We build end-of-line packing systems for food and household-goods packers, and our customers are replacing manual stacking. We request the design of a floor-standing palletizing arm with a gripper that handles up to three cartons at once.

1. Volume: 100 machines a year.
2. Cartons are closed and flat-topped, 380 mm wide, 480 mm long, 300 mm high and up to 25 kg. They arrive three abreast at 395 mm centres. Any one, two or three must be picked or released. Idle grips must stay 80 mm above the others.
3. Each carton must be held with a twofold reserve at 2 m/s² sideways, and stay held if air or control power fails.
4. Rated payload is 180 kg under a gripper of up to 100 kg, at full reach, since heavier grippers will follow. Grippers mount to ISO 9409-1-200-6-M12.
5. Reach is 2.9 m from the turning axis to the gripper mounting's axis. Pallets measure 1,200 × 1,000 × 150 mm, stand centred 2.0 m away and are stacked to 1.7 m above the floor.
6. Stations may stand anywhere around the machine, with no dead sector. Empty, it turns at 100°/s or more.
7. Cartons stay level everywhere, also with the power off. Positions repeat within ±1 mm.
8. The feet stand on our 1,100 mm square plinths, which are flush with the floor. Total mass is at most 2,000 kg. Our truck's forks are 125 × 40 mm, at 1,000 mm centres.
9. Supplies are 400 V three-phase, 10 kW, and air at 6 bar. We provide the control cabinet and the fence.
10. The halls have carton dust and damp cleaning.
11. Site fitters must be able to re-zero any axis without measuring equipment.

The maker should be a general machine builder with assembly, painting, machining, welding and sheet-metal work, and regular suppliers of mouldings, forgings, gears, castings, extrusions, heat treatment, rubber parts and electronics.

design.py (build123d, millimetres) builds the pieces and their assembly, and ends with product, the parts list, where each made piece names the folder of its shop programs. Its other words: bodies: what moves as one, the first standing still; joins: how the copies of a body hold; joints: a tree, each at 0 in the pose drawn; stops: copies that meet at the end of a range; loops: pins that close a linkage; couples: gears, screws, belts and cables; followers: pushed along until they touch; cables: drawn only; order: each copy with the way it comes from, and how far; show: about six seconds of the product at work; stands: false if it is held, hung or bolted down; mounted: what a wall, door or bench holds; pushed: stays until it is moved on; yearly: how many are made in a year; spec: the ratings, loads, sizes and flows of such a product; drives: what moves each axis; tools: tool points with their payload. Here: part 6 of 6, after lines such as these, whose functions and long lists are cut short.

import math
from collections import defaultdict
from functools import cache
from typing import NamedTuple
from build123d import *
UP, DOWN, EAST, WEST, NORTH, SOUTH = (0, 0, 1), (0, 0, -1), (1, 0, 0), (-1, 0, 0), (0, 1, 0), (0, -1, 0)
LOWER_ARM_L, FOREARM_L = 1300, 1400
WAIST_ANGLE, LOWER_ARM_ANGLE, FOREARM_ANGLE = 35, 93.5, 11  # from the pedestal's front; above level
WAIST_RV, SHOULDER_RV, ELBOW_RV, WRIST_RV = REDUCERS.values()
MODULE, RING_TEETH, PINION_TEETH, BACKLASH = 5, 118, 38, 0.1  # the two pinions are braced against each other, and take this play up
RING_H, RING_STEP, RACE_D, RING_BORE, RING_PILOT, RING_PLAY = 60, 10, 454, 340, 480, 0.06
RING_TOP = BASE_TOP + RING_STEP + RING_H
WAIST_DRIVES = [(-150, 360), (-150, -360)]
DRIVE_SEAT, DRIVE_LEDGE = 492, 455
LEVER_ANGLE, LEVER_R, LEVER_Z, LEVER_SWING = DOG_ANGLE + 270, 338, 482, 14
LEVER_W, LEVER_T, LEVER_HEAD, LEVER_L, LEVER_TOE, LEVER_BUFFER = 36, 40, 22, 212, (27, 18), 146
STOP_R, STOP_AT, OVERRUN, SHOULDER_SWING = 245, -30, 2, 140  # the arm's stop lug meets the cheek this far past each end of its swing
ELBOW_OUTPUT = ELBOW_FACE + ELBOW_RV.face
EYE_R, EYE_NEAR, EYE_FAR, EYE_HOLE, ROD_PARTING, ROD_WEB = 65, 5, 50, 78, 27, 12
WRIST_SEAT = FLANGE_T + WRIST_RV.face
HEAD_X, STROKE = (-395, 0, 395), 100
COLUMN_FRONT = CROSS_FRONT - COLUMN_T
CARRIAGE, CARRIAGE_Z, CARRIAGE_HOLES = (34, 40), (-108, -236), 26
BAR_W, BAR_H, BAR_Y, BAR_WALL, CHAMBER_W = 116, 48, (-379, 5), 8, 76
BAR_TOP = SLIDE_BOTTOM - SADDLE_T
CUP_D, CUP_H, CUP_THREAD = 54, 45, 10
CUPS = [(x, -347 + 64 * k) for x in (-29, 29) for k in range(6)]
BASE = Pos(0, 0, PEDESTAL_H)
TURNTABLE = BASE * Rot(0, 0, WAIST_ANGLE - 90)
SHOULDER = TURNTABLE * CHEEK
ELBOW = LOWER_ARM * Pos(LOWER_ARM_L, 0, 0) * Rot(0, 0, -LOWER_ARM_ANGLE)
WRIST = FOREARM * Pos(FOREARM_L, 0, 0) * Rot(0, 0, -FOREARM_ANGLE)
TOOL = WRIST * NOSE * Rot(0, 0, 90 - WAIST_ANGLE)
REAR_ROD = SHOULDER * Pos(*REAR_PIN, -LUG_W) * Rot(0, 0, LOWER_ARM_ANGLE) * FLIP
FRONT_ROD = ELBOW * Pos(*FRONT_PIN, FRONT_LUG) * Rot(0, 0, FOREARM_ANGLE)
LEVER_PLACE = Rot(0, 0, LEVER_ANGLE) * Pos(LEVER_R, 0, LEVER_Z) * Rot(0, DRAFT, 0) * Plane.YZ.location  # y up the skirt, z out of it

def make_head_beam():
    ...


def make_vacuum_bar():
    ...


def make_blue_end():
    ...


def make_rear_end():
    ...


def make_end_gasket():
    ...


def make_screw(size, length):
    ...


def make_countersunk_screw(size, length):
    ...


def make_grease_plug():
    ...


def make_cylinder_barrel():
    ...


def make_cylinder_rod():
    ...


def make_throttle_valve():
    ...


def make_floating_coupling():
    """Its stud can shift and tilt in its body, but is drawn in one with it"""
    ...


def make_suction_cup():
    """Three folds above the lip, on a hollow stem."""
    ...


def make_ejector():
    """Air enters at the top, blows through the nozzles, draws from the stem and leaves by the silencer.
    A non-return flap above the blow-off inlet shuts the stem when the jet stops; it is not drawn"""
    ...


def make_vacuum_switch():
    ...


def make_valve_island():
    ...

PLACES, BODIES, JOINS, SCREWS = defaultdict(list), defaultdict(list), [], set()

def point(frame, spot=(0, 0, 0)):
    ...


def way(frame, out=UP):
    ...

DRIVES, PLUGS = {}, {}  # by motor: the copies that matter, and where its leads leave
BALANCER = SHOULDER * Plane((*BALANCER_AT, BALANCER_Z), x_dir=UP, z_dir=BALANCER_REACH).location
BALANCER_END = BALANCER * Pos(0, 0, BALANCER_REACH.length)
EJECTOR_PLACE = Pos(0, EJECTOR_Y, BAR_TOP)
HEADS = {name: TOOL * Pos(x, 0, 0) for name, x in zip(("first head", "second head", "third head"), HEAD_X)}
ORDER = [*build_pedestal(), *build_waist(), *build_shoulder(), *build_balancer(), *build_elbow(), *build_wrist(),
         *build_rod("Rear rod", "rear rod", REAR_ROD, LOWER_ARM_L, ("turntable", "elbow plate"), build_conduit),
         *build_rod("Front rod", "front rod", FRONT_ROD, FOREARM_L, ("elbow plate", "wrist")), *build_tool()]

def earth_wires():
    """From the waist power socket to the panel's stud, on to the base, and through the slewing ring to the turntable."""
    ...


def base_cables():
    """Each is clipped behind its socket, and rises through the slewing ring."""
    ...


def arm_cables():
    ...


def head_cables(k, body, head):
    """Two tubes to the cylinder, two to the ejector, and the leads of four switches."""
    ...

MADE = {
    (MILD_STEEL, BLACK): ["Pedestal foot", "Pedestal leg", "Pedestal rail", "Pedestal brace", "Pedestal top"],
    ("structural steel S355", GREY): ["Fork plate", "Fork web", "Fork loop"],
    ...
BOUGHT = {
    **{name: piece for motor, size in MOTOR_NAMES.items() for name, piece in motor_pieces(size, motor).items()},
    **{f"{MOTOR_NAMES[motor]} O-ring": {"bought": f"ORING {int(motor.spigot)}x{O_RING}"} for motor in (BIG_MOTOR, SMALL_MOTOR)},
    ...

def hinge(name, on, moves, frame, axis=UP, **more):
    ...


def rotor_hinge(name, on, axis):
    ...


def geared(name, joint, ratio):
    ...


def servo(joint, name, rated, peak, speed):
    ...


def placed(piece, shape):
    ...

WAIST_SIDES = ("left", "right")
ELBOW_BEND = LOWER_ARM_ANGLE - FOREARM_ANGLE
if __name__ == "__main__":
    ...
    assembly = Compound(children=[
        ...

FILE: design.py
        *placed("Carriage screw", make_countersunk_screw(4, 16)),  # Carriage screw
        *placed("Head beam", make_head_beam()),  # Head beam
        *placed("Cylinder barrel", make_cylinder_barrel()),  # Cylinder barrel
        *placed("Cylinder rod", make_cylinder_rod()),  # Cylinder rod
        *placed("Throttle valve", make_throttle_valve()),  # Throttle valve
        *placed("Floating coupling", make_floating_coupling()),  # Floating coupling
        *placed("Vacuum bar", make_vacuum_bar()),  # Vacuum bar
        *placed("End gasket", make_end_gasket()),  # End gasket
        *placed("Blue end", make_blue_end()),  # Blue end
        *placed("Rear end", make_rear_end()),  # Rear end
        *placed("Suction cup", make_suction_cup()),  # Suction cup
        *placed("Ejector", make_ejector()),  # Ejector
        *placed("Vacuum switch", make_vacuum_switch()),  # Vacuum switch
        *placed("Port plug", make_grease_plug()),  # Port plug
        *placed("Valve island", make_valve_island()),  # Valve island
        *placed("Screw M3x6", make_screw(3, 6)),  # Screw M3x6
        *placed("Screw M3x25", make_screw(3, 25)),  # Screw M3x25
        *placed("Screw M4x8", make_screw(4, 8)),  # Screw M4x8
        *placed("Screw M4x16", make_screw(4, 16)),  # Screw M4x16
        *placed("Screw M5x16", make_screw(5, 16)),  # Screw M5x16
        *placed("Screw M5x20", make_screw(5, 20)),  # Screw M5x20
        *placed("Screw M5x35", make_screw(5, 35)),  # Screw M5x35
        *placed("Screw M6x12", make_screw(6, 12)),  # Screw M6x12
        *placed("Screw M6x20", make_screw(6, 20)),  # Screw M6x20
        *placed("Screw M6x25", make_screw(6, 25)),  # Screw M6x25
        *placed("Screw M6x30", make_screw(6, 30)),  # Screw M6x30
        *placed("Screw M6x70", make_screw(6, 70)),  # Screw M6x70
        *placed("Screw M8x16", make_screw(8, 16)),  # Screw M8x16
        *placed("Screw M8x20", make_screw(8, 20)),  # Screw M8x20
        *placed("Screw M8x25", make_screw(8, 25)),  # Screw M8x25
        *placed("Screw M8x30", make_screw(8, 30)),  # Screw M8x30
        *placed("Screw M8x40", make_screw(8, 40)),  # Screw M8x40
        *placed("Screw M8x50", make_screw(8, 50)),  # Screw M8x50
        *placed("Screw M10x25", make_screw(10, 25)),  # Screw M10x25
        *placed("Screw M10x30", make_screw(10, 30)),  # Screw M10x30
        *placed("Screw M10x35", make_screw(10, 35)),  # Screw M10x35
        *placed("Screw M10x45", make_screw(10, 45)),  # Screw M10x45
        *placed("Screw M10x60", make_screw(10, 60)),  # Screw M10x60
        *placed("Screw M10x65", make_screw(10, 65)),  # Screw M10x65
        *placed("Screw M12x25", make_screw(12, 25)),  # Screw M12x25
        *placed("Screw M12x35", make_screw(12, 35)),  # Screw M12x35
        *placed("Screw M12x45", make_screw(12, 45)),  # Screw M12x45
        *placed("Screw M12x50", make_screw(12, 50)),  # Screw M12x50
        *placed("Screw M12x60", make_screw(12, 60)),  # Screw M12x60
        *placed("Screw M12x65", make_screw(12, 65)),  # Screw M12x65
        *placed("Screw M16x50", make_screw(16, 50)),  # Screw M16x50
        *placed("Screw M16x60", make_screw(16, 60)),  # Screw M16x60
        *placed("Screw M16x90", make_screw(16, 90)),  # Screw M16x90
        *placed("Screw M16x100", make_screw(16, 100)),  # Screw M16x100
        *placed("Screw M20x60", make_screw(20, 60)),  # Screw M20x60
    ])

product = {
    "name": "Four-axis palletizing robot with three vacuum heads",
    "yearly": 100,
    "pieces": {**{name: {"folder": name.lower().replace(" ", "_"), "material": material, "finish": finish} for (material, finish), names in MADE.items() for name in names}, **BOUGHT},
    "bodies": dict(BODIES),
    # Screws from M8 up are of class 12.9 in iron and steel. In cast aluminium they are of class 8.8, and those that carry the arm go two diameters deep or more.
    # Sealant lies on the reducers' output faces, under their screws' heads, and on the stems of plugs, cups, ejectors and switches
    # The waist's gears run in semi-fluid grease, which stands half-way up their teeth.
    "joins": JOINS,
    "joints": [
        hinge("waist", "ground", "turntable", BASE * Pos(0, 0, RING_TOP - RING_H / 2), range=[-180 - WAIST_ANGLE, 180 - WAIST_ANGLE]),
        hinge("stop lever", "turntable", "stop lever", TURNTABLE * LEVER_PLACE * Pos(0, 0, LEVER_T / 2), range=[-LEVER_SWING, LEVER_SWING], holds_by="load"),
        # The controller also keeps the forearm between 15 degrees above level and 120 below, whatever the shoulder does
        # At 20 degrees it meets the buffer on the elbow plate, which is squashed flat 2 degrees before the front rod would reach the wrist's trunnion.
        hinge("shoulder", "turntable", "lower arm", SHOULDER, DOWN, range=[LOWER_ARM_ANGLE - SHOULDER_SWING, LOWER_ARM_ANGLE], after={"elbow": ELBOW_BEND - 121}),
        hinge("elbow", "lower arm", "forearm", ELBOW, range=[ELBOW_BEND - 145, ELBOW_BEND - 10], after={"shoulder": LOWER_ARM_ANGLE - 25}),
        hinge("elbow plate", "lower arm", "elbow plate", ELBOW * Pos(0, 0, ELBOW_OUTPUT)),
        hinge("rear rod", "turntable", "rear rod", REAR_ROD * Pos(0, 0, ROD_PARTING)),
        hinge("balancer", "turntable", "balancer", BALANCER, EAST),
        {"name": "balancer rod", "type": "slide", "on": "balancer", "moves": "balancer rod", "at": point(BALANCER), "axis": way(BALANCER)},
        hinge("wrist pivot", "forearm", "wrist", WRIST),
        hinge("front rod", "elbow plate", "front rod", FRONT_ROD * Pos(0, 0, ROD_PARTING)),
        hinge("flange", "wrist", "tool", TOOL * Pos(0, 0, WRIST_SEAT), range=[-360, 360]),
        *[hinge(f"{side} pinion", "turntable", f"{side} pinion", TURNTABLE * Pos(*at, DRIVE_SEAT)) for side, at in zip(WAIST_SIDES, WAIST_DRIVES)],
        *[rotor_hinge(side, "turntable", DOWN) for side in WAIST_SIDES],
        rotor_hinge("shoulder", "turntable", DOWN), rotor_hinge("elbow", "forearm", UP), rotor_hinge("wrist", "wrist", DOWN),
        *[{"name": f"{body} lift", "type": "slide", "on": "tool", "moves": body, "at": point(head, (0, COLUMN_FRONT, CARRIAGE_Z[0])), "axis": list(DOWN), "range": [0, STROKE]} for body, head in HEADS.items()],
    ],
    "loops": [{"between": ["rear rod", "elbow plate"], "at": point(REAR_ROD, (LOWER_ARM_L, 0, ROD_PARTING)), "axis": way(ELBOW)},
              {"between": ["front rod", "wrist"], "at": point(FRONT_ROD, (FOREARM_L, 0, ROD_PARTING)), "axis": way(ELBOW)},
              {"between": ["balancer rod", "lower arm"], "at": point(BALANCER_END), "axis": way(ELBOW)}],
    "couples": [
        *[{"follows": f"{side} pinion", "drive": "waist", "ratio": RING_TEETH / PINION_TEETH, "between": [f"Waist pinion-{k + 1}", "Slewing ring gear-1"]} for k, side in enumerate(WAIST_SIDES)],
        *[geared(side, f"{side} pinion", WAIST_RV.ratio) for side in WAIST_SIDES],
        geared("shoulder", "shoulder", SHOULDER_RV.ratio), geared("elbow", "elbow", -ELBOW_RV.ratio), geared("wrist", "flange", WRIST_RV.ratio),
    ],
    "followers": [{"joint": "stop lever", "between": ["Stop lever-1", "Stop block-1"], "pushed": True}],
    "stops": [*[{"joint": f"{body} lift", "at": end, "between": pair} for body in HEADS for end, *pair in DRIVES[body]["stops"]],
              *[{"joint": "stop lever", "at": side * LEVER_SWING, "between": [buffer, "Turntable-1"]} for side, buffer in zip((-1, 1), BODIES["stop lever"][1:])]],
    # Rated: what the reducer is rated for, or the motor's torque up to 1500 rpm times the ratio at 85 % efficiency, whichever is less.
    # Peak: what the reducer bears in starting and stopping; at the waist, what the shoulder's bearings bear of it as tilt (12400 of 15000 Nm).
    # At full reach the load asks 13030 Nm of the shoulder. The balancer pulls 24.5 kN on a lever of 248 mm there, and leaves 6980 Nm to the drive.
    # The elbow holds 4830 Nm with the forearm level; the rods take the moment of what hangs ahead of the wrist's pivot.
    # The waist's drives are master and slave, biased against each other by a tenth of their torque, also when the brakes fall: each pinion keeps to its own flank.
    # The cylinders lift at 6 bar, and their throttles set the speed. A head brings 3 J to a shock absorber, and its air and weight 19 J more.
    "drives": [servo("waist", "left", 8000, 14000, 120), servo("shoulder", "shoulder", 7000, 17500, 85), servo("elbow", "elbow", 4900, 12250, 110), servo("flange", "wrist", 780, 2340, 260),
               *[{"joint": f"{body} lift", "by": DRIVES[body]["by"], "rated": 1050, "peak": 1050, "speed": 300} for body in HEADS]],
    # A head's twelve cups hold 1270 N at 0.8 bar, on the 41 mm of their bellows. With a factor of 2, and a case's centre 150 mm under them, that is 30 kg a head
    # at 2 m/s2 sideways, or 25 kg at 3 m/s2, to which the controller holds loaded moves. The payload is the arm's rating, which a tool with more cups uses up.
    "tools": [{"on": "Tool flange-1", "at": point(TOOL), "payload_kg": 180}],  # under the tool; with it, the flange carries some 280 kg
    # The cabinet, which is left out, holds the fuses, the drives, the brake relays and the stop circuit; a stop button, or a door of the fence
    # that the robot works behind, ramps the drives down, then cuts the 400 V and the cylinders' valve coils, and drops the brakes.
    # 400 V three-phase: 19 A (57 peak) to each waist motor, 26 A (65 peak) to the shoulder's and the elbow's, 8 A (24 peak) to the wrist's;
    # five servo drives, two power sockets that are keyed differently, junction boxes, power leads. At top speed the windings give 335 V (waist, 1.85 Nm/A),
    # 320 V (shoulder and elbow, 1.85 Nm/A) and 320 V (wrist, 1.2 Nm/A). Shoulder and elbow have one harness of 10 mm2 (41 A a core) and leads of 6 mm2;
    # the waist and the wrist have the other, of 6 mm2 (26 A a core), the waist leads of 4 mm2 (32 A) and the wrist a lead of 1.5 (16 A).
    # 24 V, 1 A to each of five brakes: brake relays, by the same sockets, harness and leads.
    # 5 V, 0.2 A to each of five encoders: the drives' encoder ports, signal socket, signal harness, junction boxes, encoder leads.
    # 3.6 V, 0.2 mA for the encoders' turn counters: lithium cell, battery board with its fuse and diodes, signal socket.
    # 24 V, 2 A and fieldbus for the tool: I/O board, signal harness, tool line, swivel, valve island; nine proximity and three vacuum switches go to its inputs.
    # Air at 6 bar: air coupling, tool line, swivel, valve island. A cylinder's 5/3 valve locks it when the air or the 24 V fails. An ejector's valve is
    # normally open and its blow-off normally shut, so it runs on without 24 V; without air its non-return valve keeps the vacuum,
    # but nothing makes up what leaks through the board: the air tank that must feed it until the load is set down is still to be added.
    # Earth: power socket, stud on the panel, base, turntable, strap to the lower arm; each motor's lead has an earth core, which bonds the forearm and the wrist.
    # The arm line and the tool line are hoses that carry several leads and tubes, each drawn as one cable
    "cables": [*base_cables(), *earth_wires(), *arm_cables(), *[line for k, (body, head) in enumerate(HEADS.items()) for line in head_cables(k, body, head)]],
    "order": ORDER,
    "show": [
        {"move": {"shoulder": 38, "elbow": -8, "waist": -35, "flange": 35}, "seconds": 1.3},
        {"move": {f"{body} lift": STROKE for body in HEADS}, "seconds": 0.5},
        {"move": {"shoulder": 8, "elbow": -12, **{f"{body} lift": 0 for body in HEADS}}, "seconds": 0.9},
        {"move": {"waist": 70, "flange": -55}, "seconds": 1.3},
        {"move": {"shoulder": 30, "elbow": -20}, "seconds": 0.8},
        {"move": {f"{body} lift": STROKE for body in HEADS}, "seconds": 0.5},
        {"move": {"shoulder": 0, "elbow": 0, "waist": 0, "flange": 0, **{f"{body} lift": 0 for body in HEADS}}, "seconds": 1.2},
    ],
    "stands": False,
    "mounted": [f"Pedestal foot-{k + 1}" for k in range(4)],
    "spec": {"grams": 1840000, "volts": 400, "watts": 10000, "mates": [["Tool flange-1", "PCD 200"]],
             "flows": [{"of": "air", "bar": 0.8, "in": point(head, (*CUPS[0], BAR_TOP - BAR_H - CUP_H + 5)), "out": point(head * EJECTOR_PLACE, (0, -44, 40)), "bore": 3} for head in HEADS.values()]},
}
